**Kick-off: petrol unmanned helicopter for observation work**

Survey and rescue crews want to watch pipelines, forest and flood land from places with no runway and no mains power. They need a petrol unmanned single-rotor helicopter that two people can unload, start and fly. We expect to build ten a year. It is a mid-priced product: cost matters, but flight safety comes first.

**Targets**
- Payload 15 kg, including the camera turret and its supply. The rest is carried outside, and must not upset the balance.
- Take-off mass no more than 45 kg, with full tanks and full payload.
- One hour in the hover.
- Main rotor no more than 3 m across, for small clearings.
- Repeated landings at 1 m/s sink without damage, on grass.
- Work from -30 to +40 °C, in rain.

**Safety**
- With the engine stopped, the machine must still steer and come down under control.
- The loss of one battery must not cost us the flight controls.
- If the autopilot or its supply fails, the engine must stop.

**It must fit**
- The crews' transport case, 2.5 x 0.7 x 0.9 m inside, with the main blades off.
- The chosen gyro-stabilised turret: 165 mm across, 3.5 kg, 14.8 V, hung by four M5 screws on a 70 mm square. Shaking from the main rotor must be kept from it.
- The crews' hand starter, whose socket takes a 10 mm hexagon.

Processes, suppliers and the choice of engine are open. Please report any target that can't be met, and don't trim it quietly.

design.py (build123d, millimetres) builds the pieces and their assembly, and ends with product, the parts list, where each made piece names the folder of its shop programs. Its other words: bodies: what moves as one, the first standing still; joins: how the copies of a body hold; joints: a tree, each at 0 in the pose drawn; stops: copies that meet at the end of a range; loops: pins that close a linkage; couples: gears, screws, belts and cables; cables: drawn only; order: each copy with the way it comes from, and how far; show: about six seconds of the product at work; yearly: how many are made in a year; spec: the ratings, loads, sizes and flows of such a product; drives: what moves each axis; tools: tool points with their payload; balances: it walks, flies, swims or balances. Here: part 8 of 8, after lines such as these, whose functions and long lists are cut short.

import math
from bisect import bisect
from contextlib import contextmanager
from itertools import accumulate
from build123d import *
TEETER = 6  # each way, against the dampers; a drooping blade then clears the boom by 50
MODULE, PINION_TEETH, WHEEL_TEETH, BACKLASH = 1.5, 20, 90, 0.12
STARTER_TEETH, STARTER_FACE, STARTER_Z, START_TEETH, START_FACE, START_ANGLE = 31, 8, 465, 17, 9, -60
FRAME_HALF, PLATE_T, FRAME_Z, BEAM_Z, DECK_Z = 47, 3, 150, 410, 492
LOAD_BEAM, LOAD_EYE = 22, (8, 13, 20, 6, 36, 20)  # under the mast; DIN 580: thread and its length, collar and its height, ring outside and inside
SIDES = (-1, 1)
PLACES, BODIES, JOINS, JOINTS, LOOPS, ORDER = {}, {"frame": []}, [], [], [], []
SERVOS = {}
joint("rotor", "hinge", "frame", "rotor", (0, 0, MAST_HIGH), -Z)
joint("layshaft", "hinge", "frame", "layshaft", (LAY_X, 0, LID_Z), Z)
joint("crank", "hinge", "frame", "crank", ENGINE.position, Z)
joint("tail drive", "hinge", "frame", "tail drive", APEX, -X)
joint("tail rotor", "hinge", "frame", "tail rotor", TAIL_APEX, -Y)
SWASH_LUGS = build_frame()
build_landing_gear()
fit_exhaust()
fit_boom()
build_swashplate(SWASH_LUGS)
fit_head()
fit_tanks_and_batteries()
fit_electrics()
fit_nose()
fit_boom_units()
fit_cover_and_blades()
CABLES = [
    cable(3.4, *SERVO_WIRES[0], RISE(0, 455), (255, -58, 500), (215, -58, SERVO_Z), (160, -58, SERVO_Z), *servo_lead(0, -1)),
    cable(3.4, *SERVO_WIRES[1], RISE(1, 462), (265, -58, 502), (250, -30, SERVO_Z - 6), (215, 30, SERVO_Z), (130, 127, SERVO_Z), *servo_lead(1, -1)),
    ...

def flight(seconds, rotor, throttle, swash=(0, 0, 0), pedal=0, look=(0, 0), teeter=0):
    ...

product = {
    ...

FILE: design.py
    "bodies": BODIES,
    "joins": JOINS,
    # Hinges inside the linkages take their ranges from the servos: collective -4 to +13, cyclic 8 each way, swashplate 12.5 up and down and 10 of tilt, seesaw 10,
    # tail pitch -12 to +25. The autopilot keeps the three swash servos' mix inside these, and the cyclic under 5 on the ground
    "joints": JOINTS,
    "loops": LOOPS,
    "couples": [
        {"follows": "layshaft", "drive": "rotor", "ratio": WHEEL_TEETH / PINION_TEETH, "between": ["Layshaft-1", "Main gear-1"]},
        {"follows": "crank", "drive": "layshaft", "between": ["Small pulley-1", "Large pulley-1"], "belt": "Drive belt-1"},
        {"follows": "starter", "drive": "crank", "ratio": STARTER_TEETH / START_TEETH, "between": ["Start shaft-1", "Starter gear-1"]},
        {"follows": "tail drive", "drive": "layshaft", "ratio": 1, "between": ["Mitre gear-2", "Mitre gear-1"]},
        {"follows": "tail rotor", "drive": "tail drive", "ratio": 1, "between": ["Mitre gear-4", "Mitre gear-3"]},
    ],
    "stops": [{"joint": "teeter", "at": s * TEETER, "between": ["Spindle-1", "Head block-1"]} for s in SIDES],
    "drives": [
        {"joint": "rotor", "by": ["Engine-1", "Crankshaft-1"], "rated": 70, "peak": 77, "speed": 7200},  # 10.3 kW at 7,200 rpm, through 6 to 1, less 6% in belt, gears and fan
        *[{"joint": f"servo {k}", "by": SERVOS[f"servo {k}"], "rated": 2.5, "peak": 6, "speed": 400} for k in (1, 2, 3)],
        {"joint": "tail servo", "by": SERVOS["tail servo"], "rated": 0.8, "peak": 2, "speed": 750},
        {"joint": "throttle", "by": SERVOS["throttle"], "rated": 0.8, "peak": 2, "speed": 750},
        {"joint": "turret pan", "by": ["Turret base-1", "Turret yoke-1"], "rated": 0.5, "peak": 1, "speed": 60},
        {"joint": "turret tilt", "by": ["Turret yoke-1", "Turret ball-1"], "rated": 0.5, "peak": 1, "speed": 60},
    ],
    "tools": [{"on": "Load eye-1", "at": [0, 0, FRAME_Z - (LOAD_EYE[4] + LOAD_EYE[5]) / 2], "payload_kg": 15}],  # under the mast, where a load leaves the balance as it is
    "balances": True,
    # Rails: 7.4 V, 20 A peak, from the two flight batteries, each through a switch of its own, a 25 A fuse and a diode on the power board; 7.4 V, 1 A, from the ignition battery, backed by
    # that rail through a diode, on a 2 A fuse; 14.8 V, 3 A, from the payload battery through its switch and the autopilot board's 4 A fuse; 5 V and 3.3 V from that board's two converters,
    # which diodes feed from both the 14.8 V and the 7.4 V rail. Each 5 V socket has a current limit of its own (0.3 A for the modem, 0.1 A for a receiver or the inertial unit, 0.05 A for the rest),
    # so a shorted lead loses only its unit, and the 1 A converter carries all the others. The autopilot reads the voltage of all four packs, the flight batteries' behind their switches, and raises RUN for a start only with both on. Sockets of different supplies differ in type or in their number of ways.
    # Swash servos (5 A, 6.3 A fuses), throttle and tail servo (2.5 A, 3.15 A fuses): driver and encoder inside each; power and pulses from the power board, J3 to J7, cables 1 to 5.
    # Flight batteries: cables 6 to 9, J1 and J2. Autopilot: J8, on a 2 A fuse, cable 10. Ignition battery: J9, cable 12. Ignition: J10, cable 11, which also takes back the governor's pulses.
    # The ignition is fed through the stop button (J11, cable 27) and a transistor that conducts only while the 7.4 V rail is up and the autopilot holds RUN high, so both pack switches together, the radio,
    # the autopilot's watchdog, a lost rail and a pulled cable each stop the engine. The button is for starting and for work on the ground.
    # Compass (CAN bus), satellite receiver, modem: autopilot board, cables 13 to 15; aerials: 16 to 18; nose receiver: 19; recorder: 20; turret, with its own drivers: 21; payload battery: 22 and 23.
    # Spark plugs: cables 24 and 25; Hall pickup: 26, both from the ignition module. Video, from the turret to the recorder: coaxial cable 28. Head thermistor: 29; fuel probe: 30;
    # the aerial over which the recorder is read out: 31. Inertial unit, on a CAN bus of its own: 32; rotor pickup, 90 pulses a turn: 33; from the charging socket to the payload battery: 34.
    # Beacon and strobe have cells of their own. The last four are the fuel hoses and the vent. The autopilot board's lamp is for the bench only.
    "cables": CABLES,
    "order": ORDER,
    "show": [
        flight(1, 60, throttle=30),
        flight(1.5, 180, throttle=30, swash=(20, 20, 20), pedal=15),
        flight(1.5, 300, throttle=30, swash=(-5, 15, 15), pedal=-15, look=(-70, -70), teeter=3),
        flight(1, 360, throttle=-20),
    ],
    "spec": {
        "grams": 30200,
        "size": [None, None, 780],
        "volts": 7.4,
        "loads": [{"on": "Platform-1", "newtons": 463}, {"on": "Load eye-1", "newtons": 1085}, {"joint": "rotor", "newton_metres": 70}],  # nose and payload at 6.4 g and their own weight, a landing at 1 m/s
    },
}
